Hand-over after Tuesday's visit. The customer is a specialist maker of welding cells who sells through dealers to small fabrication shops. They want a six-axis arc welding robot arm, complete on its own floor stand with wire feeder and torch. They expect to sell 400 a year.

What it must do:
- Reach 1.4 m from the waist axis to the wrist centre, with 6 kg on the tool flange. That includes the torch; its centre of gravity lies up to 100 mm beyond the flange and 30 mm off its axis.
- Weld at a table height of 800 mm, out to 1.2 m from the waist axis, with the torch pointing down.
- Serve tables on both sides, so swing at least 150° each way.
- Move at 150°/s or more in the first three axes and 200°/s in the wrist.
- Repeat within ±0.1 mm at the wire.

What it must work with:
- Torch rated 350 A at 60% duty, in a 40 °C shop. Its cable is 25 mm thick and must not hang beside the forearm and wrist, where it catches on fixtures.
- 1.2 mm wire on ISO 544 S300 spools, 15 kg full, carried on the robot.
- The customer's cabinet, which gives the drives 220 V and 3 kW, plus 24 V for brakes and controls.
- M16 floor anchors, on floors that are seldom flat.

Limits:
- 400 kg complete, so that a dealer's small forklift can place it.
- Floor frame within 1.1 × 1.0 m.

Safety and service:
- The arm must not drop when power fails, and one joint at a time must be releasable to free a trapped person.
- If the control fails, something solid must stop each of the first three axes at full speed and load.
- Dealers service it on site with hand tools. Joint positions must survive a power cut.
- Spatter and grinding dust are everywhere.

## Design

**From the seam back to the shoulder**

I start at the wire. With the flange pointing down, the wire's tip hangs 424 mm below the wrist centre (270 straight, 35 in the neck's bend, 119 beyond it). A seam at 800 mm therefore puts the wrist at 1,224 mm.

The lower arm is 570 mm. The wrist lies 640 forward of the elbow and 200 above it, which is 670 in a straight line. With the shoulder 160 ahead of the waist axis, the reach is 160 + 570 + 670 = 1,400 mm.

The shoulder stands 425 above the base. On a stand of about 125 mm the arm just gets to 1.2 m, but the forearm then points 16° up, and the bend axis uses 106 of its 112°. I make the stand 420 high. The arm now reaches 1,341 mm at that seam with the forearm level, and 22° remain for tilting the torch.

**Keeping the torch cable out of the fixture**

A cable slung over a solid forearm is simpler, but it is what the customer complains of. So the cable runs through the roll axis (J4) and the wrist. The sleeve through J4 has a 50 mm bore. In it a laminate tube, 27 inside, holds the torch cable, and the wrist's leads lie in the 9 mm around it. The wrist is lined to 40 mm.

That decides where the wrist motors go. Behind the elbow they would need two drive tubes through J4, which would take the leads' room. In the wrist they would block the bore. They lie across the forearm's root, and belts run outside its two beams.

The feeder sits behind the elbow with its wire on the J4 axis, so the torch cable crosses neither shoulder nor elbow. The spool can't join it: with the arm level, 15 kg there hang some 500 mm out and ask 74 N m of the shoulder, which has 67 to spare. It hangs on the turret.

**One-sided arm, six drives**

A forked lower arm would have to pass the shoulder motor, which stands out 230 mm on the left. I use a single arm on the right. The elbow brings the forearm back to the middle plane, so the load hangs only about 0.1 m beside the shoulder reducer, whose own bearings carry it.

The six axis motors are bought 220 V servos with spring-applied brakes and absolute encoders.

- J1: the harness needs the centre, so the motor stands beside it and drives a hollow cycloidal reducer, 101:1 in all. 4.8 N m × 101.2 × 0.8 = 389 N m. For an estimated 57 kg m² with the arm stretched, that gives 150°/s in 0.4 s.
- J2: 4.8 × 121 × 0.85 = 494 N m, and the reducer is rated 500. I estimate 427 with the arm straight and level, so I need no balancer. Eight M10 screws hold 8 × 38 kN × 0.15 × 42 mm = 1,915 N m by friction, against a peak of 1,250.
- J3: 245 N m. The payload asks 52, forearm and wrist, an estimated 13 kg, about 65, and elbow and feeder perhaps 20.
- J4: 1.27 × 80 × 0.65 = 66 N m, through a belt and a hollow strain wave unit. With the wrist bent square, the load asks about 14.
- J5: 0.32 × 80 × 0.7 = 18 N m. The payload asks 6 × 9.81 × 0.21 = 12.4, the wrist itself about 2.
- J6: 9.5 N m through belt, bevels and a ring gear, against 1.8.

The ring gear needs 0.12 mm of backlash to take its distortion from hardening. At the wire, 78 mm off the axis, that would be 0.28 mm. So I split the gear: six springs press its rear half on the pinion's other flank with 6 × 13.2 N × 27.5 mm = 2.2 N m, more than the payload's 1.8.

**Links at 400 a year**

Sand casting suits these hollow shapes and this volume; dies would serve too few pieces. Each link is cast with stock on its machined faces.

Base and turret are cast iron. The lower arm is ductile iron, since it is stiff and holds three of the stop pins in slim bosses. As a plain box of 159 × 67 with 6.5 walls it sees about 12 MPa at peak torque. The 67 N m in hand at the shoulder are only 7 kg at 1 m, so elbow, forearm and wrist are A356 aluminium.

The stand is welded from 90 × 4 square tube. Its top is skimmed and reamed after welding, because heat pulls it out of flat. Sheet covers and brackets are laser-cut steel; the belt covers are cast. Gears are hobbed and case hardened, and shafts and rings turned. Phenolic laminate keeps the welding current off the arm: in the feeder's seat and bushes, the torch's ring and the cable guards.

**Cables, stops and sealing**

The harness rises through a 54 mm sleeve in J1, with at least 0.55 m between its clamps. At 360° per metre that allows 198°, against 170. A sleeve of leads loops across J2 and J3.

Welding current is 350 × √0.6 = 271 A rms, so I take 95 mm² cable, 18 mm thick. It runs outside the lower arm to the feeder.

Behind the software limits stand 20 mm steel pins with polyurethane buffers. Struck some 33 mm from its socket, a pin bends at about 20 kN. The shoulder's estimated 240 J then bend it 12 mm, and it is replaced. A rigid stop would pass a far higher force into the castings. With 3 mm more from its buffer and the motor off, the shoulder overruns by 5° on the forward pin, 170 mm from its axis, and by 7° on the rear one, at 118 mm. So the forward pin strikes a cast ear on the turret at 118°, since the elbow would meet a corner of the top plate at about 126°. The rear one strikes at 81.5°, since the arm would crush the edge of the turret's cable box at about 91°.

Lip seals and O-rings close the gear rooms.

**Building and servicing it**

The stand is welded, skimmed and painted. The waist is built upside down, then bolted to the stand. Shoulder drive, lower arm, elbow, forearm and wrist follow; each link sits on a pilot and is clocked by a dowel. Wrist belts, harness, feeder, spool and torch come last.

The encoders' battery and the brake fuses sit behind a hatch beside the cabinet plugs, and are changed with the cabinet on. Each brake has its own line. The wrist belts lie under two covers.

**Verdicts**

The model that follows doesn't have the changes named below yet. The shoulder's stops, the welding cable's bend and the forearm's cover hold up its release.

- Reach 1.4 m: met, 1,400 mm.
- 6 kg: to be tested. The rated torques cover it; J2 is the tightest, at an estimated 427 of 494 N m.
- Seam at 800 mm, 1.2 m out: met, 1,341 mm.
- Swing: met, ±170° against 150°.
- Speed: met, 169°/s against 150 in the main axes and 220°/s against 200 in the slowest wrist axis.
- ±0.1 mm: to be tested. Only 0.4 N m of the gear's preload is left for the cable's twist, which must be measured; if it takes more, the springs must be stiffer.
- Torch cable not beside forearm and wrist: partly met. Nothing hangs at the sides, but the forearm's channel is open below, and there the cable can sag about 15 mm out of it. A shallow cover screwed under the channel must enclose that sag; its shape has to be tried with the wrist bent.
- 350 A at 60%, 40 °C: cable heating to be tested.
- S300 spool on the robot: met; the hub has 104 mm for its 103 mm width, and 15 kg bend the 8 mm bracket at about 20 MPa.
- 220 V: met by all six servos. 24 V: the brakes take 3 A, feeder and gas valve 3.7 A; the customer must say whether the cabinet gives that. 3 kW: to be tested, since the motors' ratings add up to 4.35 kW and only hold if they don't all work hard together; the controller must cap their sum.
- 400 kg: to be weighed; I estimate about 350, or 365 with a full spool.
- Floor frame: met, 989 × 821 mm over the feet, within 1,100 × 1,000.
- M16 anchors and uneven floors: met; each foot has an 18 mm anchor hole and a levelling thread. One screw lifts the feet in turn, and shims then carry them.
- Holding without power, one-joint release: provided, to be tested. For the release, the cabinet must keep its 24 V through a power cut.
- Hard stops: provided for J1 and J3, to be tested; not yet met for J2. The shoulder's pins have about 8° forward and 9° backward to bend before the elbow strikes the top plate or the arm the cable box, and need 5° and 7° with the motor off. If a failed control drives on at 1,250 N m, the rear pin needs over 12° (240 J / (2,360 − 1,250) N m) and the forward one, with gravity, about 9°. Both must be stronger, or a separate circuit must cut the drives. With the forearm low, the torch's end meets the stand before the forward pin acts, at 103° in the pose drawn; the controller must keep it out of the stand's space. A failed one won't, so the pin must strike sooner, or the customer must say whether the torch may be lost.
- Positions kept through a power cut: provided, by the battery, which must be changed with the cabinet on; how long its cell feeds six encoders has to be worked out.
- Service with hand tools: met for belts, motors, battery and cables, but not for pressed bearings. Those must reach the dealers as exchange units, pressed at the works; which units, and at what price, has to be worked out. There are two weak spots. The J4 belt encircles the torch cable and wrist leads, so these must be drawn out first. The welding cable wants a 63 mm bend, but I estimate 37 with the lower arm 90° back; it stops at 80°, which may not be enough. It is a wear part, to be inspected at its clamps. The controller must end the backward lean where the cable still keeps its 63 mm, an angle to be measured; that may cost some work close to the waist.
- Spatter and dust: seals provided, life to be tested.

One limit I accept: the controller stops the shoulder at 115° forward and 80° back, so that its pins have room to bend.

design.py (build123d, millimetres) builds the pieces and their assembly, and ends with product, the parts list, where each made piece names the folder of its shop programs. Its other words: bodies: what moves as one, the first standing still; joins: how the copies of a body hold; joints: a tree, each at 0 in the pose drawn; couples: gears, screws, belts and cables; cables: drawn only; order: each copy with the way it comes from, and how far; show: about six seconds of the product at work; stands: false if it is held, hung or bolted down; mounted: what a wall, door or bench holds; yearly: how many are made in a year; spec: the ratings, loads, sizes and flows of such a product; drives: what moves each axis; tools: tool points with their payload. Part 1 of 6:

FILE: design.py
"""Six-axis hollow-wrist arc welding robot, 1.4 m reach and 6 kg payload, on its pedestal with wire feeder and torch."""

import math
from functools import cache
from typing import NamedTuple

from build123d import *


# ---------------------------------------------------------------- axes
PEDESTAL_H, SEAT_SKIM = 420, 1
FLOOR_TO_BASE = PEDESTAL_H - SEAT_SKIM
J2_FORWARD, J2_HEIGHT = 160, 425
LOWER_ARM, ELBOW_OFFSET, FOREARM, WRIST_TO_FLANGE = 570, 200, 640, 110
POSE = {"J1": 19, "J2": 22, "J3": 20, "J4": -42, "J5": 39, "J6": 0}  # from lower arm upright, forearm level, wrist straight
# J2's ends leave its stops room to bend before the elbow meets a corner of the pedestal's top, or the arm the cable box
RANGE = {"J1": (-170, 170), "J2": (-80, 115), "J3": (-82, 68), "J4": (-150, 150), "J5": (-112, 112), "J6": (-220, 220)}

# Each link's frame has x forward and y to the robot's left.
BASE = Pos(0, 0, FLOOR_TO_BASE) * Rot(0, 0, -90)
TURRET = BASE * Rot(0, 0, POSE["J1"])
ARM = TURRET * Pos(J2_FORWARD, 0, J2_HEIGHT) * Rot(0, POSE["J2"], 0)
ELBOW = ARM * Pos(0, 0, LOWER_ARM) * Rot(0, POSE["J3"], 0)
FORE = ELBOW * Pos(0, 0, ELBOW_OFFSET) * Rot(POSE["J4"], 0, 0)
WRIST = FORE * Pos(FOREARM, 0, 0) * Rot(0, POSE["J5"], 0)
TOOL = WRIST * Rot(POSE["J6"], 0, 0)

# ---------------------------------------------------------------- shop standards
STOCK = 2.5  # on faces of castings that are machined
LEAD_IN, DRAFT = 0.5, 1.5
PILOT = 5  # how deep a link sits on its reducer's output
M5_FIT, BOND = 0.022, 0.03  # on a ground journal; round a bearing ring that is set in retaining compound
PITCH = {3: 0.5, 4: 0.7, 5: 0.8, 6: 1, 8: 1.25, 10: 1.5, 12: 1.75, 16: 2, 14: 1, 25: 1.5, 32: 1.5, 44: 3}  # the last four: hose and cable fittings, and the spool's nut
CLEAR = {3: 3.4, 4: 4.5, 5: 5.5, 6: 6.6, 8: 9, 10: 11, 12: 13.5, 16: 18}
HEAD = {3: 5.5, 4: 7, 5: 8.5, 6: 10, 8: 13, 10: 16, 12: 18, 16: 24}  # ISO 4762
KEY = {3: 2.5, 4: 3, 5: 4, 6: 5, 8: 6, 10: 8, 12: 10, 16: 14}
CENTRE = [(0, 0)]


def polar(r, angle, about=(0, 0)):
    return (about[0] + r * math.cos(math.radians(angle)), about[1] + r * math.sin(math.radians(angle)))


def ring(pcd, count, first=0, about=(0, 0)):
    return [polar(pcd / 2, first + 360 * k / count, about) for k in range(count)]


def grid(across, along, about=(0, 0)):
    return [(about[0] + i * across / 2, about[1] + j * along / 2) for i, j in ((1, 1), (-1, 1), (-1, -1), (1, -1))]


def top(z, x=0, y=0):
    return Plane((x, y, z), (1, 0, 0), (0, 0, 1))


def bottom(z, x=0, y=0):
    return Plane((x, y, z), (1, 0, 0), (0, 0, -1))


def right(y, x=0, z=0):
    """Looks toward -y; its own axes are x and z."""
    return Plane((x, y, z), (1, 0, 0), (0, -1, 0))


def left(y, x=0, z=0):
    """Looks toward +y; its own axes are x and -z."""
    return Plane((x, y, z), (1, 0, 0), (0, 1, 0))


def front(x, y=0, z=0):
    """Looks toward +x; its own axes are y and z."""
    return Plane((x, y, z), (0, 1, 0), (1, 0, 0))


def rear(x, y=0, z=0):
    """Looks toward -x; its own axes are y and -z."""
    return Plane((x, y, z), (0, 1, 0), (-1, 0, 0))


def flipped(points):
    return [(p[0], -p[1], *p[2:]) for p in points]


def outline(points):
    """A face in XY through (x, y) or (x, y, corner radius)."""
    area = sum(a[0] * b[1] - b[0] * a[1] for a, b in zip(points, points[1:] + points[:1]))
    points, edges, corners = points if area > 0 else points[::-1], [], []
    for k, p in enumerate(points):
        at = Vector(*p[:2])
        if len(p) < 3 or not p[2]:
            corners.append([at])
            continue
        a, b = ((Vector(*q[:2]) - at).normalized() for q in (points[k - 1], points[(k + 1) % len(points)]))
        half = math.radians(a.get_angle(b)) / 2
        corners.append([at + a * (p[2] / math.tan(half)), at + (a + b).normalized() * (p[2] / math.sin(half) - p[2]), at + b * (p[2] / math.tan(half))])
    for corner, following in zip(corners, corners[1:] + corners[:1]):
        if len(corner) == 3:
            edges.append(Edge.make_three_point_arc(*corner))
        if (corner[-1] - following[0]).length > 1e-6:
            edges.append(Edge.make_line(corner[-1], following[0]))
    return Face(Wire(edges))


def box_outline(x0, x1, y0, y1, r=0):
    return [(x0, y0, r), (x1, y0, r), (x1, y1, r), (x0, y1, r)]


def prism(plane, points, length):
    return Solid.extrude(plane * outline(points), plane.z_dir * length)


def turned(profile, plane=Plane.XY):
    """A profile of (radius, height) revolved about the plane's normal."""
    return plane * Solid.revolve(Plane.XZ * outline(profile), 360, Axis.Z)


def lofted(sections, ruled=False):
    return Solid.make_loft([(plane * outline(points)).outer_wire() for plane, points in sections], ruled)


def drafted(plane, shape, length, angle=DRAFT):
    """A face in XY, set on the plane, that widens behind it by that angle."""
    wide = Face(shape.outer_wire().offset_2d(length * math.tan(math.radians(angle))))
    return plane.offset(-length) * Solid.extrude_taper(wide if wide.normal_at().Z > 0 else -wide, (0, 0, length), angle)


def swung(r, angle):
    """(x, z) at that angle from upright, toward the front."""
    return polar(r, 90 - angle)


def rod(plane, d, length, at=(0, 0)):
    return plane * Pos(*at) * Solid.make_cylinder(d / 2, length)


def slot_bar(length, width, height):
    return prism(Plane.XY, box_outline(-length / 2, length / 2, -width / 2, width / 2, width / 2), height)


def oval(plane, u0, u1, v0, v1, n):
    """A smooth section: n = 2 is an ellipse, 4 a full one."""
    power = lambda c: math.copysign(abs(c) ** (2 / n), c)
    points = [((u0 + u1) / 2 + (u1 - u0) / 2 * power(math.cos(t)), (v0 + v1) / 2 + (v1 - v0) / 2 * power(math.sin(t)))
              for t in ((k + 0.5) * math.pi / 10 for k in range(20))]
    return plane * Wire([Edge.make_spline([Vector(*p) for p in points], periodic=True, parameters=list(range(21)))])


class Cut(NamedTuple):
    """A machined feature. The normal of its face points out of the metal."""
    face: Plane
    at: list
    size: float | tuple  # a diameter, or (length, width) of a flat
    depth: float
    how: str = "drill"  # drill, tap (blind), tap through, ream, mill, bore (H7, with a lead-in), flat or keyseat (all within depth above the face)
    cored: float = 0  # the hole that is there before


def cutter(cut):
    r = cut.size / 2 if not isinstance(cut.size, tuple) else 0
    if cut.how == "flat":
        shape = Solid.make_cylinder(r, cut.depth) if r else prism(Plane.XY, box_outline(-cut.size[0] / 2, cut.size[0] / 2, -cut.size[1] / 2, cut.size[1] / 2, 10 * (min(cut.size) > 20)), cut.depth)
    elif cut.how == "keyseat":
        shape = slot_bar(*cut.size, cut.depth)
    elif cut.how == "tap":
        core, end = r - PITCH[cut.size] / 2, -cut.depth - 3 * PITCH[cut.size]
        shape = turned([(0, 0), (r, 0), (r, -cut.depth), (core, -cut.depth), (core, end), (0, end - 0.36 * core)])
    elif cut.how == "bore":
        shape = turned([(0, 0), (r + LEAD_IN, 0), (r, -LEAD_IN), (r, -cut.depth), (0, -cut.depth)])
    else:
        shape = Pos(0, 0, -cut.depth) * Solid.make_cylinder(r, cut.depth)
    return [cut.face * Pos(*p) * shape for p in cut.at]


def cutters(cuts):
    return [tool for cut in cuts.values() for tool in cutter(cut)]


# ---------------------------------------------------------------- bought drive units
class Servo(NamedTuple):
    flange: float
    pilot: float
    pilot_length: float
    pcd: float
    screw: int
    plate: float
    shaft: float
    shaft_length: float
    key: float
    stator: float
    brake: float
    encoder: float
    torque: float  # rated, N m
    watts: int
    grams: int


SERVO_130 = Servo(130, 110, 5, 145, 8, 12, 22, 55, 6, 140, 52, 38, 4.8, 1500, 8400)
SERVO_80 = Servo(80, 70, 3, 90, 6, 8, 19, 35, 6, 92, 38, 26, 2.4, 750, 3100)
SERVO_60 = Servo(60, 50, 3, 70, 5, 6.5, 14, 30, 5, 66, 34, 22, 1.27, 400, 1650)
SERVO_40 = Servo(40, 30, 2.5, 46, 4, 5, 8, 25, 3, 54, 30, 18, 0.32, 100, 650)


class Reducer(NamedTuple):
    """z = 0 is the seat of the case's flange; the output face looks toward +z."""
    flange: float
    thick: float
    spigot: float
    back: float
    out: float
    out_z: float
    pcd: float
    screws: int
    screw: int
    out_pcd: float
    out_screws: int
    out_screw: int
    bore: float
    ratio: float
    dowel: float

    def output_screws(self):
        return ring(self.out_pcd, self.out_screws, 180 / self.out_screws)

    def output_dowel(self):
        return [(self.out_pcd / 2, 0)]


RV_J1 = Reducer(222, 20, 182, 16, 156, 48, 206, 12, 8, 126, 9, 10, 66, 32.5, 10)
RV_J2 = Reducer(168, 20, 138, 20, 116, 45, 153, 12, 6, 84, 8, 10, 38, 121, 10)
RV_J3 = Reducer(133, 16, 108, 18, 92, 41, 121, 12, 5, 66, 8, 8, 33, 121, 8)
WAVE_J4 = Reducer(148, 14, 114, 38, 104, 20, 131, 12, 5, 73, 12, 5, 55, 50, 4)
WAVE_J5 = Reducer(80, 6, 62, 8, 52, 15, 72, 8, 3, 30, 6, 4, 10, 80, 3)  # seated the other way: its output looks through the wall


def dowel_hole(seat, u):
    """For the pin that clocks a link on its reducer."""
    return Cut(seat, u.output_dowel(), u.dowel, u.dowel + 0.5, "ream")


# Stops: an unhardened pin in a reamed socket, with a polyurethane buffer. Each is struck 30 to 35 from its socket, so that in an overrun
# it bends at about 20 kN and takes the energy, and is then replaced
STOP_D, BUFFER_D, BUFFER_L = 20, 25, 20


def stop_land(plane, angle, points, width):
    """What a buffer meets when its pin stands at that angle from upright: points are (radius, depth behind the face), and a negative depth lies at larger angles."""
    side = math.copysign(BUFFER_D / 2, sum(depth for _, depth, *_ in points))
    return prism(plane.rotated((0, angle - 90, 0)), [(r, depth + side, *corner) for r, depth, *corner in points], width)


# ---------------------------------------------------------------- base
DRUM_R, DRUM_H, DRUM_WALL = 158, 130, 8
WEB_Z, J1_CARRIER_Z = 38, 54
BASE_BOLTS, LUG_R, LUG_H = grid(280, 280), 42, 24
BOX_X, BOX_W, BOX_H, BOX_WALL = -250, 184, 120, 8
BOX_SCREWS = grid(160, 96)
J1_SLEEVE_OD, J1_SLEEVE_ID = 60, 54
# The J1 pin stands free over its socket. In an overrun it bends 14 mm at 19 kN, which takes the arm's 250 J, and is then replaced
J1_STOP_X, J1_STOP_Z, J1_STOP_L, J1_SOCKET, J1_STOP_BOSS_Z = -171, 88, 80, 37, 111
BASE_DOWEL, BASE_DOWELS = 12, [(104, 138), (-104, -138)]
# J1 is greased from below, by a nipple on the drum's left and a tube to the web
J1_FILL_ANGLE = 80
J1_FILL, J1_NIPPLE = polar(35.5, J1_FILL_ANGLE), Plane(Rot(0, 0, J1_FILL_ANGLE) * front(DRUM_R + 3, 0, 26).location)
WELD_INLET, GAS_INLET, EARTH_BOSS = left(BOX_W / 2, -214, 58), left(BOX_W / 2, -180, 58), rear(-160, -55, 62)
HARNESS_WAY = box_outline(-44, 44, 2 - WEB_Z, 2 - BOX_WALL, 6)  # under the web
BOX_FACE = rear(BOX_X, 0, BOX_H / 2 + 2)
BASE_CUTS = {
    "foot": Cut(bottom(0), CENTRE, (520, 380), 4, "flat"),
    "screw face": Cut(bottom(WEB_Z), CENTRE, 156, 4, "flat", 55),
    "carrier screws": Cut(bottom(WEB_Z), RV_J1.output_screws(), CLEAR[10], J1_CARRIER_Z - WEB_Z + PILOT),
    "grease thread": Cut(bottom(WEB_Z), flipped([J1_FILL]), 6, 9, "tap"),
    "grease way": Cut(bottom(WEB_Z), flipped([J1_FILL]), 5, J1_CARRIER_Z - WEB_Z + PILOT),
    "base dowels": Cut(bottom(0), flipped(BASE_DOWELS), BASE_DOWEL, BASE_DOWEL + 1, "ream"),
    "rim": Cut(top(DRUM_H), CENTRE, 2 * DRUM_R + 8, 4, "flat", 2 * DRUM_R - 30),
    "carrier rim": Cut(top(J1_CARRIER_Z + PILOT), CENTRE, 184, 4, "flat", 55),
    "carrier seat": Cut(top(J1_CARRIER_Z + PILOT), CENTRE, RV_J1.out, PILOT, "bore"),
    "carrier dowel": dowel_hole(top(J1_CARRIER_Z), RV_J1),
    "sleeve seat": Cut(top(J1_CARRIER_Z), CENTRE, J1_SLEEVE_OD, J1_CARRIER_Z - WEB_Z + 1, "bore", 54),
    "bolt faces": Cut(top(LUG_H), BASE_BOLTS, 36, 4, "flat"),
    "bolt holes": Cut(top(LUG_H), BASE_BOLTS, CLEAR[16], LUG_H),
    "stop well": Cut(top(J1_STOP_Z, J1_STOP_X), CENTRE, (26, 44), J1_STOP_BOSS_Z - J1_STOP_Z + 2, "flat"),
    "stop socket": Cut(top(J1_STOP_Z, J1_STOP_X), CENTRE, STOP_D, J1_SOCKET, "ream"),
    "grease inlet": Cut(J1_NIPPLE, CENTRE, 14, DRUM_WALL + 7, "tap through"),
    "welding inlet": Cut(WELD_INLET, CENTRE, 25, BOX_WALL + 1, "tap through"),
    "gas inlet": Cut(GAS_INLET, CENTRE, 14, BOX_WALL + 1, "tap through"),
    "earth screw": Cut(EARTH_BOSS, CENTRE, 6, 11, "tap"),
    "box face": Cut(BOX_FACE, CENTRE, (BOX_W + 16, BOX_H + 24), 4, "flat"),
    "box screws": Cut(BOX_FACE, BOX_SCREWS, 5, 12, "tap"),
}


@cache
def base_casting():
    inside = DRUM_R - DRUM_WALL
    with BuildPart() as base:
        add(turned([(inside, -STOCK), (DRUM_R + 1, -STOCK), (DRUM_R - 1.5, DRUM_H + STOCK), (inside, DRUM_H + STOCK), (inside - 3, WEB_Z + 12, 6), (92, WEB_Z + 12, 4),
                    (86, J1_CARRIER_Z + PILOT + STOCK), (27, J1_CARRIER_Z + PILOT + STOCK), (27, WEB_Z - STOCK), (74, WEB_Z - STOCK), (78, WEB_Z + 2), (inside - 2, WEB_Z + 2, 6)]))
        reach = math.hypot(*BASE_BOLTS[0])
        lug = lofted([(top(z), [(inside + 2, -w), (reach + w, -w, w - 1), (reach + w, w, w - 1), (inside + 2, w)]) for z, w in ((-STOCK, LUG_R), (LUG_H + 1.5, LUG_R - 1))], True)
        gusset = [(inside - 4, 20), (reach + 6, 20), (reach + 6, LUG_H + 2), (inside - 4, LUG_H + 30)]
        with PolarLocations(0, 4, 45):
            add([lug, prism(right(LUG_R - 2), gusset, 8), prism(right(10 - LUG_R), gusset, 8)])
        add(lofted([(rear(x), box_outline(-BOX_W / 2, BOX_W / 2, -h, STOCK, 6)) for x, h in ((-120, BOX_H - 12), (-190, BOX_H - 10), (BOX_X + 20, BOX_H + 2), (BOX_X - STOCK, BOX_H + 2))], True)
            - rod(top(-10), 2 * inside + 6, 200))
        room = prism(rear(-140), box_outline(BOX_WALL - BOX_W / 2, BOX_W / 2 - BOX_WALL, 20 - BOX_H, -BOX_WALL, 26), 120)
        add(room - rod(top(-10), 2 * DRUM_R + 6, 200), mode=Mode.SUBTRACT)
        add(prism(top(44), box_outline(J1_STOP_X - 29, -130, -34, 34, 14), J1_STOP_BOSS_Z - 44) - rod(top(-10), 2 * inside + 6, 200))
        add(prism(J1_NIPPLE.offset(-8), [(-12.5, -26 - STOCK), (12.5, -26 - STOCK), (12, 12, 11.5), (-12, 12, 11.5)], 8))
        add(rod(EARTH_BOSS.offset(-16), 18, 16))
        add(prism(rear(-130), HARNESS_WAY, 130), mode=Mode.SUBTRACT)
    return base.part


def make_base():
    with BuildPart() as base:
        add(base_casting())
        add(cutters(BASE_CUTS), mode=Mode.SUBTRACT)
    return base.part


# ---------------------------------------------------------------- turret
FLANGE_R, FLANGE_Z, FLANGE_H, DECK_Z = 178, 133, 28, 175
J1_SEAT_Z = J1_CARRIER_Z + RV_J1.out_z
J1_MODULE, J1_PINION, J1_WHEEL = 1.5, 35, 109
J1_MOTOR = polar(J1_MODULE * (J1_PINION + J1_WHEEL) / 2, 105)
J1_CASE_SCREWS = [p for p in ring(RV_J1.pcd, RV_J1.screws, 15) if math.dist((p[0], -p[1]), J1_MOTOR) > 40]
J1_WHEEL_Z, J1_WHEEL_W, J1_BEARING_Z = 125, 14, 142
BOSS_R, BOSS_Y, J2_MOTOR_Y, J2_SEAT_Y = 95, -119, -25, -81
# The column: height, rear, front, right, left, corner radius.
COLUMN = [(154, 42, 144, -90, 74, 16), (215, 52, 162, -104, 46, 14), (290, 70, 190, -114, -4, 12), (370, 92, 218, -116, -30, 10)]
COLUMN_WALL = 9
BOX_FLOOR_SCREWS, POST_SCREWS, TURRET_EARTH = [(-74, -55), (-92, -5), (-45, -100), (0, -100)], [(-48, -20), (-48, 0)], (-45, -72)
LID_POST = (-8, -44)
J1_MOTOR_SCREWS = ring(SERVO_130.pcd, 4, 45, J1_MOTOR)
# Each cycloidal reducer is greased through one plug and vents through another
J1_OUTLET, J2_VENT = (34, -65), Plane(Pos(J2_FORWARD, -51, J2_HEIGHT) * Rot(0, -60, 0) * Pos(0, 0, BOSS_R))
RIM_PLUG = Plane(Rot(0, 0, -93.5) * front(FLANGE_R - 0.4, 0, 144).location)
PINION_FLOOR_Z, PINION_BOSS = 116, 70  # well above the case's O-ring; the boss runs 6 inside the drum's wall
O_CORD, O_GROOVE_Z, O_GROOVE = 2, -7, (2.7, 1.55)  # width and depth, on a reducer's spigot, in its output face, and under the J1 motor's flange
J2_REAR_STOP, J2_REAR_OVERRUN = (118, -34), 1.5  # on the lower arm: radius, and angle from upright
SPOOL_PAD = left(182, J1_MOTOR[0], 162)
SPOOL_SCREWS = [(-25, 0), (0, 0), (25, 0)]
TURRET_CUTS = {
    "case face": Cut(bottom(J1_SEAT_Z), CENTRE, 300, 4, "flat", 170),
    "case seat": Cut(bottom(J1_SEAT_Z), CENTRE, RV_J1.spigot, 18, "bore", 172),
    "case screws": Cut(bottom(J1_SEAT_Z), J1_CASE_SCREWS, 8, 17, "tap"),
    "wheel bearing seat": Cut(bottom(J1_BEARING_Z + 1), CENTRE, 100 + 2 * BOND, 9, "bore", 86),
    "bearing face": Cut(bottom(J1_BEARING_Z + 1), CENTRE, 124, 4, "flat", 78),
    "deck": Cut(top(DECK_Z, -52, 20), CENTRE, (188, 344), 4, "flat"),
    "sleeve seal seat": Cut(top(DECK_Z), CENTRE, 72, 10, "bore", 62),
    "box screws": Cut(top(DECK_Z), [*BOX_FLOOR_SCREWS, *POST_SCREWS, TURRET_EARTH], 6, 11, "tap"),
    "lid post": Cut(top(DECK_Z), [LID_POST], 4, 9, "tap"),
    "J1 grease outlet": Cut(top(DECK_Z), [J1_OUTLET], 8, 17, "tap through"),
    "rim plug": Cut(RIM_PLUG.offset(0.5), CENTRE, 8, 11, "tap through"),
    "J2 vent": Cut(J2_VENT, CENTRE, 8, 10, "tap"),
    "J2 vent way": Cut(J2_VENT, CENTRE, 5, 42),
    "spool pad": Cut(SPOOL_PAD, CENTRE, (150, 44), 4, "flat"),
    "spool screws": Cut(SPOOL_PAD, SPOOL_SCREWS, 8, 14, "tap"),
    "J1 motor ring seat": Cut(top(DECK_Z), [J1_MOTOR], SERVO_130.pilot + 2 * O_GROOVE[0], O_GROOVE[1], "mill", 50),
    "J1 motor pilot": Cut(top(DECK_Z - O_GROOVE[1]), [J1_MOTOR], SERVO_130.pilot, 6 - O_GROOVE[1], "bore", 50),
    "pinion room": Cut(top(DECK_Z - 6), [J1_MOTOR], 58, DECK_Z - 6 - PINION_FLOOR_Z, "mill"),
    "pinion screw room": Cut(top(PINION_FLOOR_Z), [J1_MOTOR], 12, 6, "mill"),
    "J1 motor screws": Cut(top(DECK_Z), J1_MOTOR_SCREWS, 8, 15, "tap"),
    "boss face": Cut(right(BOSS_Y, J2_FORWARD, J2_HEIGHT), CENTRE, 2 * BOSS_R + 8, 4, "flat", 160),
    "J2 flange room": Cut(right(BOSS_Y, J2_FORWARD, J2_HEIGHT), CENTRE, RV_J2.flange + 4, J2_SEAT_Y - BOSS_Y, "mill", 132),
    "J2 case seat": Cut(right(J2_SEAT_Y, J2_FORWARD, J2_HEIGHT), CENTRE, RV_J2.spigot, RV_J2.back + 2, "bore", 110),
    "J2 datum bore": Cut(right(J2_MOTOR_Y - 23, J2_FORWARD, J2_HEIGHT), CENTRE, 44, 8, "bore", 40),  # cut with the case's seat; the motor's side is zeroed on it
    "J2 case screws": Cut(right(J2_SEAT_Y, J2_FORWARD, J2_HEIGHT), ring(RV_J2.pcd, RV_J2.screws, 15), 6, 13, "tap"),
    "J2 motor face": Cut(left(J2_MOTOR_Y, J2_FORWARD, J2_HEIGHT), CENTRE, 2 * BOSS_R - 6, 4, "flat", 40),
    "J2 motor pilot": Cut(left(J2_MOTOR_Y, J2_FORWARD, J2_HEIGHT), CENTRE, SERVO_130.pilot, 6, "bore", 40),
    "J2 seal seat": Cut(left(J2_MOTOR_Y - 6, J2_FORWARD, J2_HEIGHT), CENTRE, 52, 10, "bore", 40),
    "J2 motor screws": Cut(left(J2_MOTOR_Y, J2_FORWARD, J2_HEIGHT), ring(SERVO_130.pcd, 4, 45), 8, 15, "tap"),
}


@cache
def turret_casting():
    rim, deck, seat = FLANGE_Z + FLANGE_H, DECK_Z + STOCK, J1_SEAT_Z - STOCK
    with BuildPart() as turret:
        add(turned([(88, seat), (116, seat), (118, rim - 11, 8), (FLANGE_R - 10, rim - 11, 4), (FLANGE_R - 9, FLANGE_Z), (FLANGE_R, FLANGE_Z, 2), (FLANGE_R - 1, rim, 4), (FLANGE_R - 11, rim, 2),
                    (FLANGE_R - 13, rim - 3, 2), (140, rim - 3, 6), (128, deck, 6), (31, deck), (31, J1_BEARING_Z + 16), (43, J1_BEARING_Z + 16), (43, J1_BEARING_Z + 1 - STOCK),
                    (58, J1_BEARING_Z + 1 - STOCK), (60, rim - 2, 5), (86.5, rim - 2, 5)]))
        add(prism(top(rim - 8), box_outline(J1_MOTOR[0] - 66, J1_MOTOR[0] + 65, J1_MOTOR[1] - 66, SPOOL_PAD.origin.Y + STOCK, 12), deck - rim + 8) - rod(top(100), 174, rim - 102))  # J1 motor pad
        add(rod(top(seat + 3.5), PINION_BOSS, 52, J1_MOTOR) - rod(top(seat), 176, 70))
        add(lofted([(top(z), box_outline(*row)) for z, *row in COLUMN]) - rod(top(100), 200, rim - 99))
        add(prism(front(58), [(-84, rim - 5), (-140, rim - 5), (-116, 205, 10), (-111, 262, 10), (-84, 290)], 40))  # buttress on the column's right
        add(rod(top(150), 18, 12, J1_MOTOR_SCREWS[3]))  # keeps this screw out of the grease
        add(prism(top(FLANGE_Z - 12), box_outline(FLANGE_R - 17, FLANGE_R - 2, -14, 14, 3), 32))  # the lug that meets the J1 stop at 171 degrees
        add(rod(top(FLANGE_Z - 1), BUFFER_D + 5, FLANGE_H + 2, polar(-J1_STOP_X + 1, 150)), mode=Mode.SUBTRACT)  # a bent stop is drawn out through this notch
        r = J2_REAR_STOP[0]
        add(stop_land(right(-62, J2_FORWARD, J2_HEIGHT), J2_REAR_STOP[1] + RANGE["J2"][0] - J2_REAR_OVERRUN, [(88, 0), (r + 14, 0, 3), (r + 24, 44), (88, 50)], 26))  # meets the rear J2 stop
        boss = right(J2_MOTOR_Y + STOCK, J2_FORWARD, J2_HEIGHT)
        length = J2_MOTOR_Y - BOSS_Y + 2 * STOCK
        add(turned([(0, 0), (BOSS_R - 7, 0), (BOSS_R, 9, 10), (BOSS_R, length), (0, length)], boss))
        add(turned([(0, -1), (20, -1), (20, 23), (55, 23, 5), (55, 34), (66, 34), (66, 61), (83, 61), (83, length + 1), (0, length + 1)], boss), mode=Mode.SUBTRACT)
        # a pocket in the column's front, and a larger one behind that leaves a web between them
        add(lofted([(top(z), box_outline(x1 - 14, x1 + 30, y0 + 18, y1 - 14, 8)) for z, _, x1, y0, y1, _ in ((184, 0, 152, -97, 60, 0), *COLUMN[1:3], (324, 0, 202, -115, -18, 0))]), mode=Mode.SUBTRACT)
        add(lofted([(top(z), box_outline(x0 - 40, x1 - 14 - COLUMN_WALL, y0 + 26, y1 - 12, 8)) for z, x0, x1, y0, y1, _ in ((186, 46, 153, -97, 59, 0), *COLUMN[1:3], (320, 78, 200, -115, -17, 0))]), mode=Mode.SUBTRACT)
        r, angle = J2_FRONT_STOP
        add(stop_land(right(-62 - STOP_WELL, J2_FORWARD, J2_HEIGHT), angle + RANGE["J2"][1] + OVERRUN, [(88, 0), (r + 14, 0, 3), (r + 14, -22, 8), (117, -146), (84, -52)], 26))  # the ear that meets the front J2 stop; it stands on the web between the pockets
        add(rod(top(PINION_FLOOR_Z + STOCK), 50, 75, J1_MOTOR), mode=Mode.SUBTRACT)
    return turret.part


def make_turret():
    with BuildPart() as turret:
        add(turret_casting())
        add(cutters(TURRET_CUTS), mode=Mode.SUBTRACT)
    return turret.part


# ---------------------------------------------------------------- lower arm
ARM_WALL = 6.5
HUB2_R, HUB2_Y, HUB2_FLOOR = 90, BOSS_Y - 2, -143
HUB3_R, HUB3_Y, HUB3_FLOOR = 72, -86, -108
# Sections of the lower arm: height, rear, front, outer face, inner face, width of the rear bevel.
ARM_ROWS = [(0, -89, 88, -186, -123, 18), (45, -104, 77, -189, -123, 30), (130, -115, 63, -189, -123, 42), (210, -116, 52, -184, -118, 44), (290, -113, 46, -177, -110, 44),
            (370, -108, 43, -169, -101, 42), (450, -99, 48, -161, -93, 38), (520, -84, 58, -154, -89, 30), (575, -64, 64, -148, -88, 20)]
# Both ends open toward their hubs. The box runs out in arches, ramps and fillets, so that no corner gathers stress.
J2_POCKET, J3_POCKET = [(-105, 86, 26), (-61, -80, 79), (114, -80, 79), (58, 76, 46)], [(-80, 500, 30), (44, 498, 30), (56, 620, 8), (-40, 620, 8)]  # x, z
ARM_CLAMPS = [right(-193, -44, 100), right(-161, -36, 484)]
# The sleeve is clamped only half way up the arm, on a hatch in its inner wall, so that its loops across J2 and J3 are long
ARM_HATCH, HATCH_SIZE, HATCH_WINDOW, HATCH_SCREWS, HATCH_PAD = left(-104, -10, 295), (104, 72), (70, 44), grid(88, 56), 16
ARM_EARTH = right(-147.5, 58, 22)
J2_FRONT_STOP, STOP_WELL, J3_STOP, OVERRUN = (170, 11.5), 15, (95, 227), 3  # radius, and angle from upright; the front pin stands in a well
# Two pins meet lands on the turret: 3 degrees past J2's front end, and 1.5 past its rear end. With 6 kg at full speed J2 brings 240 J,
# which bends its pin 12 mm, short of the pedestal's top and of the cable box. A third runs between an ear of the elbow and its platform; J3's 46 J bend it 2.5 mm, at 100 MPa in the ear
ARM_STOPS = [left(BOSS_Y - STOP_WELL, *swung(*J2_FRONT_STOP)), left(BOSS_Y, *swung(*J2_REAR_STOP)), left(HUB3_Y, swung(*J3_STOP)[0], LOWER_ARM + swung(*J3_STOP)[1])]
ARM_STOP_L, ARM_SOCKET, STOP_BOSS = 75, 30, 40
CLAMP_SCREWS = [(-20, 0), (20, 0)]
ARM_CUTS = {
    "J2 hub face": Cut(left(HUB2_Y), CENTRE, 2 * HUB2_R + 4, 4, "flat"),
    "J2 carrier seat": Cut(left(HUB2_Y), CENTRE, RV_J2.out, PILOT, "bore"),
    "J2 dowel": dowel_hole(left(HUB2_Y - PILOT), RV_J2),
    "J3 hub face": Cut(left(HUB3_Y, 0, LOWER_ARM), CENTRE, 2 * HUB3_R + 4, 4, "flat"),
    "J3 carrier seat": Cut(left(HUB3_Y, 0, LOWER_ARM), CENTRE, RV_J3.out, PILOT, "bore"),
    "J3 dowel": dowel_hole(left(HUB3_Y - PILOT, 0, LOWER_ARM), RV_J3),
    "J2 screw face": Cut(right(HUB2_FLOOR), CENTRE, 104, 4, "flat"),
    "J2 holes": Cut(left(HUB2_Y - PILOT), RV_J2.output_screws(), CLEAR[10], HUB2_Y - PILOT - HUB2_FLOOR + 3),
    "J3 screw face": Cut(right(HUB3_FLOOR, 0, LOWER_ARM), CENTRE, 86, 4, "flat"),
    "J3 holes": Cut(left(HUB3_Y - PILOT, 0, LOWER_ARM), RV_J3.output_screws(), CLEAR[8], HUB3_Y - PILOT - HUB3_FLOOR + 3),
    "J2 grease port": Cut(right(HUB2_FLOOR), CENTRE, 8, HUB2_Y - PILOT - HUB2_FLOOR, "tap through"),
    "J3 grease port": Cut(right(HUB3_FLOOR, 0, LOWER_ARM), CENTRE, 8, HUB3_Y - PILOT - HUB3_FLOOR, "tap through"),
    **{f"clamp pad {k}": Cut(pad, CENTRE, (66, 28), 4, "flat") for k, pad in enumerate(ARM_CLAMPS, 1)},
    **{f"clamp screws {k}": Cut(pad, CLAMP_SCREWS, 5, 14.5, "tap through") for k, pad in enumerate(ARM_CLAMPS, 1)},
    "hatch face": Cut(ARM_HATCH, CENTRE, (HATCH_SIZE[0] + 12, HATCH_SIZE[1] + 12), 4, "flat"),
    "hatch screws": Cut(ARM_HATCH, HATCH_SCREWS, 5, 10, "tap"),
    "stop well": Cut(ARM_STOPS[0], CENTRE, STOP_D + 10, STOP_WELL + 2, "flat"),
    "earth screw face": Cut(ARM_EARTH, CENTRE, 17, 4, "flat"),
    "earth screw": Cut(ARM_EARTH, CENTRE, 6, 11, "tap"),
    **{f"stop socket {k}": Cut(boss, CENTRE, STOP_D, ARM_SOCKET, "ream") for k, boss in enumerate(ARM_STOPS, 1)},
}


def arm_section(z, x0, x1, outer, inner, bevel, wall=0.0):
    x0, x1, outer, inner = x0 + wall, x1 - wall, outer + wall, inner - wall
    return top(z), [(x0, inner, 7 - wall / 2), (x0, outer + 0.45 * bevel, 12 - wall), (x0 + bevel, outer, 30 - wall), (x1 - 2, outer, 8 - wall / 2), (x1, inner, 7 - wall / 2)]


@cache
def arm_skin():
    with BuildPart() as arm:
        add(lofted([arm_section(*row) for row in ARM_ROWS]))
        add(turned([(0, 0), (HUB2_R + 1, 0), (HUB2_R - 1, 62, 4), (0, 62)], right(HUB2_Y + STOCK)))
        add(turned([(0, 0), (HUB3_R + 1, 0), (HUB3_R - 1, 40, 4), (0, 40)], right(HUB3_Y + STOCK, 0, LOWER_ARM)))
        add([lofted([(pad.offset(h), box_outline(-w - 19, w + 19, -w, w, 7)) for h, w in ((-9, 10), (1.5, 8.5))], True) for pad in ARM_CLAMPS])
        add(prism(front(-130), [(-200, 80), (-190, 70), (-172, 0, 300), (-151, -95), (-200, -95)], 260), mode=Mode.SUBTRACT)
        for x, start, end in ((-130, 505, 585), (-10, 492, 552)):  # the rear wall and the front one
            add(prism(front(x), [(-166, start), (HUB3_FLOOR - STOCK, end, 70), (HUB3_FLOOR - STOCK, 700), (-166, 700)], 130), mode=Mode.SUBTRACT)
    return arm.part


def arm_pocket(points, floor):
    with BuildPart() as pocket:
        add(prism(right(floor - STOCK), points, 70))
        fillet(pocket.faces().sort_by(Axis.Y)[-1].edges(), 6)
    return pocket.part


def hatch_window():
    (w, h), inside = HATCH_WINDOW, ARM_HATCH.offset(-HATCH_PAD - 1)
    return lofted([(inside.offset(z), box_outline(s - w / 2, w / 2 - s, s - h / 2, h / 2 - s, 8)) for z, s in ((0, 0), (50, 1.3))], True)


@cache
def arm_room():
    rows = [(45, -86, 64, *ARM_ROWS[1][3:]), *ARM_ROWS[2:-2], (520, -66, 44, *ARM_ROWS[-2][3:])]
    with BuildPart() as room:
        add(lofted([arm_section(*row, ARM_WALL) for row in rows]))
        add([prism(front(-130), [(-100, 0), (HUB2_FLOOR - STOCK, 0), (HUB2_FLOOR - STOCK, 92, 40), (-120, 165), (-100, 165)], 260),
             prism(front(-130), [(-80, 435), (-92, 435), (HUB3_FLOOR - STOCK, 488, 40), (HUB3_FLOOR - STOCK, 600), (-80, 600)], 260)], mode=Mode.SUBTRACT)
        add([arm_pocket(J2_POCKET, HUB2_FLOOR), arm_pocket(J3_POCKET, HUB3_FLOOR)])
        add(hatch_window())
    return room.part


@cache
def arm_casting():
    with BuildPart() as arm:
        add(arm_skin())
        add(arm_room(), mode=Mode.SUBTRACT)
        r, deep = STOP_BOSS / 2, -ARM_SOCKET - 7
        add([turned([(0, deep), (r - 1.5, deep, 5), (r, -8), (r - 0.5, 0, 1), (0, 0)], boss) for boss in ARM_STOPS[1:]])
        add(turned([(0, deep - 11), (r - 1.5, deep - 11), (r, STOP_WELL - 4), (0, STOP_WELL - 4)], ARM_STOPS[0]))  # from wall to wall
        w, h = HATCH_SIZE
        add(lofted([(ARM_HATCH.offset(z), box_outline(-s - w / 2, w / 2 + s, -s - h / 2, h / 2 + s, 8)) for z, s in ((-HATCH_PAD, 0), (-8, 0.5), (STOCK, 0))], True) - hatch_window())
        add(rod(ARM_EARTH.offset(-4), 15, 5.5))
    return arm.part


def make_lower_arm():
    with BuildPart() as arm:
        add(arm_casting())
        add(cutters(ARM_CUTS), mode=Mode.SUBTRACT)
    return arm.part


# ---------------------------------------------------------------- toothed belts, HTD 3M, 9 wide
class BeltDrive(NamedTuple):
    motor: int  # teeth
    driven: int
    teeth: int

    def radii(self):
        return [n * BELT_PITCH / (2 * math.pi) for n in (self.motor, self.driven)]

    def centres(self):
        (r1, r2), c = self.radii(), self.teeth * BELT_PITCH / 2
        for _ in range(30):
            a = math.asin((r1 - r2) / c)
            c = (self.teeth * BELT_PITCH - r1 * (math.pi + 2 * a) - r2 * (math.pi - 2 * a)) / (2 * math.cos(a))
        return c


BELT_PITCH, BELT_W, PULLEY_W, PULLEY_HUB, PULLEY_SCREW_Z = 3, 9, 13, 7, -2
BELT_J4, BELT_J5, BELT_J6 = BeltDrive(50, 80, 139), BeltDrive(30, 30, 204), BeltDrive(18, 72, 255)

# ---------------------------------------------------------------- elbow housing
ELBOW_R, ELBOW_Y, J3_SEAT_Y, J3_MOTOR_Y, PLATFORM_Z = 78, HUB3_Y + 2, -50, -8, 80
ELBOW_REAR, J4_SEAT_X, BARREL_R, GEARCASE_R, ELBOW_WALL = 38, 216, 75, 85, 7
J4_MOTOR = (28, ELBOW_OFFSET - math.sqrt(BELT_J4.centres() ** 2 - 28 ** 2))  # y, z
J4_PLATE_SCREWS = grid(40, 76)
J4_CAP_SEAT, J4_CAP_SCREWS, J3_VENT = 92, ring(102, 4, 45), rear(-ELBOW_R, -28.5)
# Sections of the web from J3 to J4: height, front, start of the taper, right, left, and right and left at the front.
WEB_ROWS = [(-52, 64, 52, -82, -10, -74, -18), (0, 116, 104, -82, -10, -72, -20), (55, 163, 148, -82, 64, -68, 26), (125, 212, 166, -82, 68, -36, 32), (200, 212, 166, -72, 68, -52, 52)]
SIDE_Y = -86
SIDE_COVER = [(52, 226, 3), (158, 226, 3), (170, 70, 3), (146, 40, 3), (118, 40, 3), (94, 81, 20), (84, 119, 20), (53, 178, 10)]
SIDE_WINDOW = [(70, 190, 10), (143, 190, 10), (150, 84, 10), (112, 84, 10), (100, 126, 10)]
SIDE_SCREWS = [(62, 214), (148, 214), (134, 54), (160, 76)]
FEEDER_BRACKET_SCREWS = [(-47, -64), (-47, -24), (14, -22)]
# The J3 stop is struck only at its tip, by lands on the ear and on the platform; nearer its socket both stand back, so that it can bend
LAND_Y, LAND_RELIEF, EAR_Y = -56, 3.5, (-82, -44)
PLATFORM_REAR = swung(J3_STOP[0], J3_STOP[1] - RANGE["J3"][0] + OVERRUN)[0] + BUFFER_D / 2
LEAD_HOLE, LEAD_HOLES = 28, ((-38, 134), (100, 104))  # y, z in the rear wall, and x, z in the left one
TOP_PADS, TOP_PAD_Z = [(80, 20), (148, 20)], 284
SLANT_PAD = Plane((135, -68, 240), (1, 0, 0), (0, -0.6, 0.8))
ELBOW_CUTS = {
    "boss face": Cut(right(ELBOW_Y), CENTRE, 2 * ELBOW_R + 6, 4, "flat", 128),
    "J3 flange room": Cut(right(ELBOW_Y), CENTRE, RV_J3.flange + 4, J3_SEAT_Y - ELBOW_Y, "mill", 100),
    "J3 case seat": Cut(right(J3_SEAT_Y), CENTRE, RV_J3.spigot, RV_J3.back + 2, "bore", 84),
    "J3 datum bore": Cut(right(J3_MOTOR_Y - 19), CENTRE, 40, 7, "bore", 36),  # cut with the case's seat; the motor's side is zeroed on it
    "J3 case screws": Cut(right(J3_SEAT_Y), ring(RV_J3.pcd, RV_J3.screws, 15), 5, 13, "tap"),
    "cover face": Cut(right(SIDE_Y, 112, 133), CENTRE, (136, 204), 4, "flat"),
    "cover screws": Cut(right(SIDE_Y), SIDE_SCREWS, 5, 10, "tap"),
    "J3 motor face": Cut(left(J3_MOTOR_Y), CENTRE, 118, 4, "flat", 36),
    "J3 motor pilot": Cut(left(J3_MOTOR_Y), CENTRE, SERVO_80.pilot, 4, "bore", 36),
    "J3 seal seat": Cut(left(J3_MOTOR_Y - 4), CENTRE, 47, 9, "bore", 36),
    "J3 motor screws": Cut(left(J3_MOTOR_Y), ring(SERVO_80.pcd, 4, 45), 6, 10, "tap"),
    "J3 vent": Cut(J3_VENT, CENTRE, 8, 10, "tap"),
    "J3 vent way": Cut(J3_VENT, CENTRE, 5, 40),
    "J4 face": Cut(front(J4_SEAT_X, 0, ELBOW_OFFSET), CENTRE, 2 * BARREL_R + 6, 4, "flat", 108),
    "J4 case seat": Cut(front(J4_SEAT_X, 0, ELBOW_OFFSET), CENTRE, WAVE_J4.spigot, 30, "bore", 109),
    "J4 case screws": Cut(front(J4_SEAT_X, 0, ELBOW_OFFSET), ring(WAVE_J4.pcd, WAVE_J4.screws, 15), 5, 14, "tap"),
    "J4 cap face": Cut(rear(ELBOW_REAR, 0, ELBOW_OFFSET), CENTRE, 116, 4, "flat", 84),
    "J4 cap seat": Cut(rear(ELBOW_REAR, 0, ELBOW_OFFSET), CENTRE, J4_CAP_SEAT, 12.5, "bore", 86),
    "J4 cap screws": Cut(rear(ELBOW_REAR, 0, ELBOW_OFFSET), J4_CAP_SCREWS, 4, 12, "tap through"),
    "J4 motor face": Cut(rear(ELBOW_REAR, J4_MOTOR[0] + 3.5, J4_MOTOR[1]), CENTRE, (72, 108), 4, "flat"),
    "J4 plate screws": Cut(rear(ELBOW_REAR, *J4_MOTOR), J4_PLATE_SCREWS, 5, 13, "tap through"),
    "platform": Cut(right(-7, -23, PLATFORM_Z + 11), CENTRE, (116, 22), 78, "flat"),  # by the side of an end mill
    "bracket screws": Cut(top(PLATFORM_Z), FEEDER_BRACKET_SCREWS, 6, 12, "tap"),
    "top pad screws": Cut(top(TOP_PAD_Z), [(x, y + side) for x, y in TOP_PADS for side in (-12, 12)], 6, 9, "tap"),
    "slant pad screws": Cut(SLANT_PAD, [(-11, 0), (11, 0)], 8, 8, "tap"),
}


def web_section(z, x1, taper, y0, y1, f0, f1, wall=0.0):
    x0, x1, taper, y0, y1 = ELBOW_REAR - STOCK + 2 * wall, x1 - 1.4 * wall, taper - wall, y0 + wall, y1 - wall
    return top(z), [(x0, y0, 6), (taper, y0, 8), (x1, f0 + wall, 8), (x1, f1 - wall, 8), (taper, y1, 8), (x0, y1, 6)]

@cache
def elbow_casting():
    axis, back = front(0, 0, ELBOW_OFFSET), ELBOW_REAR - STOCK
    length = J3_MOTOR_Y - ELBOW_Y + 2 * STOCK
    with BuildPart() as room:
        add(lofted([web_section(*row, ELBOW_WALL) for row in WEB_ROWS[1:]], True))
        add(rod(left(-100), 2 * ELBOW_R + 2, 100), mode=Mode.SUBTRACT)
        add(rod(left(-1), 134, 100), mode=Mode.SUBTRACT)
        add(prism(front(J4_SEAT_X - 29, 0, ELBOW_OFFSET), grid(2 * BARREL_R + 2, 2 * BARREL_R + 2), 40), mode=Mode.SUBTRACT)
        add(turned([(0, back - 1), (43, back - 1), (43, back + 14), (66, back + 14, 4), (66, J4_SEAT_X - 28, 4), (54.5, J4_SEAT_X - 28), (54.5, J4_SEAT_X + 4), (0, J4_SEAT_X + 4)], axis))
        add(prism(right(-50), SIDE_WINDOW, 45))
        add([rod(rear(back + 22, *J4_MOTOR), 58, 23), rod(rear(back + 22, *LEAD_HOLES[0]), LEAD_HOLE, 23), rod(left(40, *LEAD_HOLES[1]), LEAD_HOLE, 40)])
    with BuildPart() as elbow:
        add(lofted([web_section(*row) for row in WEB_ROWS], True))
        add(turned([(0, back), (GEARCASE_R, back, 12), (GEARCASE_R, 100, 12), (BARREL_R + 1, 122, 20), (BARREL_R, J4_SEAT_X + STOCK), (0, J4_SEAT_X + STOCK)], axis))
        add(rod(left(ELBOW_Y - STOCK), 2 * ELBOW_R, length))
        for y, x in ((ELBOW_Y + 1, PLATFORM_REAR + LAND_RELIEF), (LAND_Y, PLATFORM_REAR)):
            add(prism(left(y), flipped([(x, 20), (50, 20), (50, PLATFORM_Z + STOCK), (x, PLATFORM_Z + STOCK, 3)]), J3_MOTOR_Y + STOCK - 2 - y))
        add(prism(right(-50), SIDE_COVER, -50 - SIDE_Y + STOCK))
        r, angle = J3_STOP
        for y, relief in ((EAR_Y[0], LAND_RELIEF), (LAND_Y, 0)):
            add(stop_land(right(EAR_Y[1]), angle - RANGE["J3"][1] - OVERRUN, [(60, relief), (r + 5, relief, 1.5), (r + 5, 12, 5), (60, 42)], EAR_Y[1] - y))
        add(prism(front(56), [(-84, 222), (-84, 228), (-50, 253.5), (-40, 222)], 100))
        add([lofted([(top(z, x, y), box_outline(-w, w, -w - 6, w + 6, 8)) for z, w in ((250, 21), (TOP_PAD_Z, 17))], True) for x, y in TOP_PADS])
        add(rod(left(J3_MOTOR_Y + STOCK), 120, 100), mode=Mode.SUBTRACT)
        add(turned([(0, -1), (18, -1), (18, 19), (42, 19, 4), (42, 27), (51, 27), (51, 47), (65.5, 47), (65.5, length + 1), (0, length + 1)], right(J3_MOTOR_Y + STOCK)), mode=Mode.SUBTRACT)
        add(room.part, mode=Mode.SUBTRACT)
    return elbow.part


def make_elbow_housing():
    with BuildPart() as elbow:
        add(elbow_casting())
        add(cutters(ELBOW_CUTS), mode=Mode.SUBTRACT)
    return elbow.part


# ---------------------------------------------------------------- forearm and its belt covers
ROOT_X, ROOT_R, ROOT_SCREW_X = J4_SEAT_X + WAVE_J4.out_z - PILOT, 68, 250
BEAM_IN, BEAM_OUT, RIGHT_NOSE_IN, LEFT_NOSE_IN, NOSE_R, COVER_H, COVER_WALL = 46, 68, -49, 56, 52, 22, 4
BEAM_SIDE = [(250, 18, 6), (400, 14, 60), (620, -35, 0), (640, 42, 0), (448, 95, 80), (365, 102, 80), (281, 102, 12), (256, 84, 12)]  # x, z; the nose is added
# Sections of the belly under the beams: x, half width, underside, top, fullness.
BELLY_ROWS = [(246, 67, -67, 67, 2), (275, 66.5, -57, 76, 2.3), (320, 66.5, -46, 80, 2.7), (400, 66.5, -31, 80, 3.1), (485, 66, -26, 64, 3.5), (560, 65, -36, 48, 3.8), (625, 64, -46, 40, 4)]
WRIST_MOTOR_Z, MOTOR_SEAT_Y, J5_SEAT_Y = 70, 58, -56
J5_MOTOR, J6_MOTOR = [(FOREARM - math.sqrt(b.centres() ** 2 - WRIST_MOTOR_Z ** 2), WRIST_MOTOR_Z) for b in (BELT_J5, BELT_J6)]
J4_SLEEVE_OD, J4_SLEEVE_ID, J4_SLEEVE_SEAT, J4_SLEEVE_X = 53, 50, 52.5, (30, ROOT_SCREW_X - 3)  # drawn tube, turned at both ends
WRIST_PLATE_SCREWS = [(-34, 0), (34, 0)]
# Each wrist motor's plugs look down through a slot in the tunnel's roof, where a finger reaches them; they slide in by a notch that the motor's plate shuts
ROOF_Z, PLUG_SLOT, BEAM_DRAFT = 42, 30, 1
PARTING_Z, PARTING_X = 44.5, 522  # the cores between the beams part in the middle of the roof, and at the nose on the J5 axis
MOTOR_WINDOW = [(-27.4, -23, 3), (-PLUG_SLOT / 2, -23), (0.2 - PLUG_SLOT / 2, -28, 2), (PLUG_SLOT / 2 - 0.2, -28, 2), (PLUG_SLOT / 2, -23), (27.4, -23, 3), (28, 0), (27.4, 23, 3), (-27.4, 23, 3), (-28, 0)]
COVER_SCREWS = [(262, 28), (283, 91), (385, 24), (462, 81), *(polar(45.5, a, (FOREARM, 0)) for a in (-70, 50))]
FOREARM_CUTS = {
    "root face": Cut(rear(ROOT_X), CENTRE, 2 * ROOT_R + 6, 4, "flat", 46),
    "J4 output seat": Cut(rear(ROOT_X), CENTRE, WAVE_J4.out, PILOT, "bore", 46),
    "sleeve seat": Cut(rear(ROOT_X + PILOT), CENTRE, J4_SLEEVE_SEAT, J4_SLEEVE_X[1] - ROOT_X - PILOT, "bore", 46),
    "sleeve shoulder": Cut(rear(J4_SLEEVE_X[1]), CENTRE, J4_SLEEVE_ID, 8, "mill", 46),
    "root screws": Cut(rear(ROOT_X + PILOT), WAVE_J4.output_screws(), CLEAR[5], 18),
    "root dowel": dowel_hole(rear(ROOT_X + PILOT), WAVE_J4),
    "root screw face": Cut(front(ROOT_SCREW_X), CENTRE, 84, 5, "flat"),
    "right cover face": Cut(right(-BEAM_OUT, 470, 25), CENTRE, (470, 170), 4, "flat"),
    "J5 flange room": Cut(right(-BEAM_OUT, FOREARM), CENTRE, WAVE_J5.flange + 1, BEAM_OUT + J5_SEAT_Y, "mill", 56),
    "J5 case seat": Cut(right(J5_SEAT_Y, FOREARM), CENTRE, WAVE_J5.spigot, RIGHT_NOSE_IN - J5_SEAT_Y + 1, "bore", 56),
    "J5 case screws": Cut(right(J5_SEAT_Y, FOREARM), ring(WAVE_J5.pcd, WAVE_J5.screws, 22.5), 3, RIGHT_NOSE_IN - J5_SEAT_Y + 1, "tap through"),
    "J5 motor seat": Cut(right(-MOTOR_SEAT_Y, J5_MOTOR[0], WRIST_MOTOR_Z - 5), CENTRE, (94, 58), 15, "flat"),
    "J5 plate screws": Cut(right(-MOTOR_SEAT_Y, *J5_MOTOR), WRIST_PLATE_SCREWS, 4, 10.5, "tap"),
    "right cover screws": Cut(right(-BEAM_OUT), COVER_SCREWS, 4, 9, "tap"),
    "left cover face": Cut(left(BEAM_OUT, 470, 25), CENTRE, (470, 170), 4, "flat"),
    "support seat": Cut(left(BEAM_OUT, FOREARM), CENTRE, 78 + BOND, 10, "bore", 68),
    "support shoulder": Cut(left(BEAM_OUT - 10, FOREARM), CENTRE, 73, 3, "mill", 68),
    "J6 motor seat": Cut(left(MOTOR_SEAT_Y, J6_MOTOR[0], WRIST_MOTOR_Z - 5), CENTRE, (94, 58), 15, "flat"),
    "J6 plate screws": Cut(left(MOTOR_SEAT_Y, *J6_MOTOR), WRIST_PLATE_SCREWS, 4, 10.5, "tap"),
    "left cover screws": Cut(left(BEAM_OUT), flipped(COVER_SCREWS), 4, 8, "tap"),
}


@cache
def beam_outline():
    with BuildSketch() as side:
        add(outline(BEAM_SIDE))
        with Locations((FOREARM, 0)):
            Circle(NOSE_R)
        fillet([v for v in side.vertices() if abs(math.dist((v.X, v.Y), (FOREARM, 0)) - NOSE_R) < 0.01 and v.X < FOREARM], 20)
    return side.sketch.face()


def both_ways(z, points, below, above):
    """A plan that widens downward and upward from that height."""
    return [drafted(top(z), outline(points), below), drafted(bottom(z), outline(flipped(points)), above)]


@cache
def forearm_way():
    """The way of the torch cable: a channel under the motors, open below, then open both ways between the beams."""
    half = lambda z: BEAM_IN + (PARTING_Z - z) * math.tan(math.radians(DRAFT))
    with BuildPart() as way:
        add(prism(front(ROOT_SCREW_X), [(-half(-90), -90), (half(-90), -90), (half(ROOF_Z), ROOF_Z, 26), (-half(ROOF_Z), ROOF_Z, 26)], 200))
        add(drafted(top(PARTING_Z), outline([(257, -BEAM_IN, 30), (470, -BEAM_IN), (470, BEAM_IN), (257, BEAM_IN, 30)]), PARTING_Z + 90), mode=Mode.INTERSECT)
        add(both_ways(PARTING_Z, [(424, -BEAM_IN, 14), (545, -BEAM_IN), (545, BEAM_IN), (424, BEAM_IN, 14)], PARTING_Z + 90, 80))
        add(both_ways(0, [(PARTING_X, 2 - BEAM_IN), (538, RIGHT_NOSE_IN, 20), (720, RIGHT_NOSE_IN), (720, LEFT_NOSE_IN), (538, LEFT_NOSE_IN, 20), (PARTING_X, BEAM_IN - 2)], 90, 130))
    return way.part


@cache
def forearm_casting():
    wide = BEAM_OUT + STOCK
    with BuildPart() as forearm:
        add(drafted(right(-wide), beam_outline(), wide, BEAM_DRAFT))
        mirror(about=Plane.XZ)
        add(Solid.make_loft([oval(front(x), -w, w, z0, z1, n) for x, w, z0, z1, n in BELLY_ROWS]))
        add(turned([(23, ROOT_X - STOCK), (ROOT_R - 0.4, ROOT_X - STOCK), (ROOT_R - 0.4, 247, 2), (60, 254), (23, 254)], front(0)))
        add(forearm_way(), mode=Mode.SUBTRACT)
        add(turned([(0, 0), (45, 0, 2), (43, 36), (0, 36)], front(ROOT_SCREW_X + STOCK)), mode=Mode.SUBTRACT)
        add(turned([(0, 60), (5.5, 60), (4.5, 67.5, 1), (0, 67.5)], Plane(Rot(121, 0, 0) * top(0, 258).location)))  # a small boss on the right
        cone = lambda d: [(0, 0), (d / 2 - 0.6, 0), (d / 2 + 0.4, 40), (0, 40)]
        add([rod(front(ROOT_X - 5), 46, 30), turned(cone(56), right(-40, FOREARM)), turned(cone(68), left(40, FOREARM))], mode=Mode.SUBTRACT)
        z, w = WRIST_MOTOR_Z, BEAM_IN - 0.6  # the motors' room
        add(prism(right(50), [(266.6, 47, 6), (415.4, 47, 6), (416, z), (415.4, 93, 6), (278, 93, 10), (266.3, 82, 10), (266, z)], 100)
            & prism(front(260), [(-w, 47), (w, 47), (BEAM_IN, z), (w, 93), (-w, 93), (-BEAM_IN, z)], 160), mode=Mode.SUBTRACT)
        for side, motor, end in ((-1, J5_MOTOR, 588), (1, J6_MOTOR, 520)):
            pocket = (Face(beam_outline().outer_wire().offset_2d(-5.5)) & outline(box_outline(200, end, -50, 120))).face()
            recess = drafted(right(MOTOR_SEAT_Y - 4), pocket, 20, BEAM_DRAFT)
            keep = [turned([(0, 0), (6.4, 0), (7, 24), (0, 24)], right(MOTOR_SEAT_Y + 18, *p)) for p in COVER_SCREWS] + [prism(right(MOTOR_SEAT_Y + STOCK, *motor), box_outline(-42, 42, -31, 40, 6), 12)]
            recess = recess.cut(*keep)
            add(recess if side > 0 else mirror(recess, Plane.XZ, mode=Mode.PRIVATE), mode=Mode.SUBTRACT)
            add(prism(right(side * 55 + 20, *motor), MOTOR_WINDOW, 40), mode=Mode.SUBTRACT)
            add(drafted(top(48, motor[0]), outline(box_outline(-PLUG_SLOT / 2, PLUG_SLOT / 2, -43, 43, 4)), 30), mode=Mode.SUBTRACT)
    return forearm.part


def make_forearm():
    with BuildPart() as forearm:
        add(forearm_casting())
        add(cutters(FOREARM_CUTS), mode=Mode.SUBTRACT)
    return forearm.part


def cover_cuts(hand):
    at = COVER_SCREWS if hand > 0 else flipped(COVER_SCREWS)
    return {"joint face": Cut(bottom(0, 470, 25 * hand), CENTRE, (470, 170), 4, "flat"),
            "screw holes": Cut(top(COVER_H), at, CLEAR[4], COVER_H), "counterbores": Cut(top(COVER_H), at, 8, 8, "mill")}


@cache
def cover_skin(hand):
    """The belt cover on the robot's right (hand 1) or left (-1), its joint face on z = 0."""
    with BuildPart() as cover:
        extrude(Pos(0, 0, -STOCK) * beam_outline(), COVER_H + STOCK, dir=(0, 0, 1), taper=2)
        fillet(cover.faces().sort_by(Axis.Z)[-1].edges(), 4.5)
        if hand < 0:
            mirror(about=Plane.XZ, mode=Mode.REPLACE)
    return cover.part


@cache
def cover_casting(hand):
    with BuildPart() as room:
        extrude(Pos(0, 0, -STOCK) * Face(beam_outline().outer_wire().offset_2d(-COVER_WALL)), COVER_H - COVER_WALL + STOCK, dir=(0, 0, 1), taper=2)
        fillet(room.faces().sort_by(Axis.Z)[-1].edges(), 1.5)
        add([lofted([(top(z, *p), box_outline(-w, w, -w, w, 4.5)) for z, w in ((-STOCK, 6.2), (COVER_H, 7))], True) for p in COVER_SCREWS], mode=Mode.SUBTRACT)
        if hand < 0:
            mirror(about=Plane.XZ, mode=Mode.REPLACE)
    with BuildPart() as cover:
        add(cover_skin(hand))
        add(room.part, mode=Mode.SUBTRACT)
    return cover.part


def belt_cover(hand):
    with BuildPart() as cover:
        add(cover_casting(hand))
        add(cutters(cover_cuts(hand)), mode=Mode.SUBTRACT)
    return cover.part


def make_right_belt_cover():
    return belt_cover(1)


def make_left_belt_cover():
    return belt_cover(-1)


# ---------------------------------------------------------------- wrist housing
WRIST_R, COLLAR_R, COLLAR_X, CAP_X = 45, 55, 88, 105
CHEEK_RIGHT, CHEEK_LEFT = (-45, -33), (20, 54)
J5_OUTPUT_Y, BEVEL_CAP_Y, BEVEL_ROOM = J5_SEAT_Y + WAVE_J5.out_z, CHEEK_LEFT[0] + 1, 42
J6_MODULE, J6_PINION, J6_WHEEL, J6_SHIFT, BEVELS = 1, 12, 66, 0.3, (20, 30)
PINION_Y = J6_MODULE * (J6_PINION + J6_WHEEL) / 2
PINION_BEARING_X, SLEEVE_SCREW_X, REAR_SEAL_X, J6_GEAR_X, J6_SPLIT_X, J6_BEARING_X = 25, 44, 55.5, 62, 69, 78
SMALL_SHAFT, SMALL_SEAT, SMALL_W, REAR_SEAL = 7.99, 16, 5, (50, 58, 4)  # for the 688 bearings and the ring gear's rear seal
CAP_SCREWS, TRUNNION_SCREWS = ring(100, 8, 22.5), ring(51, 4, 45)
GEAR_PORTS = [Plane(Rot(turn, 0, 0) * top(WRIST_R + 2, 63).location) for turn in (148, -32)]  # grease in and out
BEVEL_PORTS = [rear(-34, PINION_Y), top(34, 0, PINION_Y)]  # the same for the bevels; a driver reaches the wheel's screw through the first
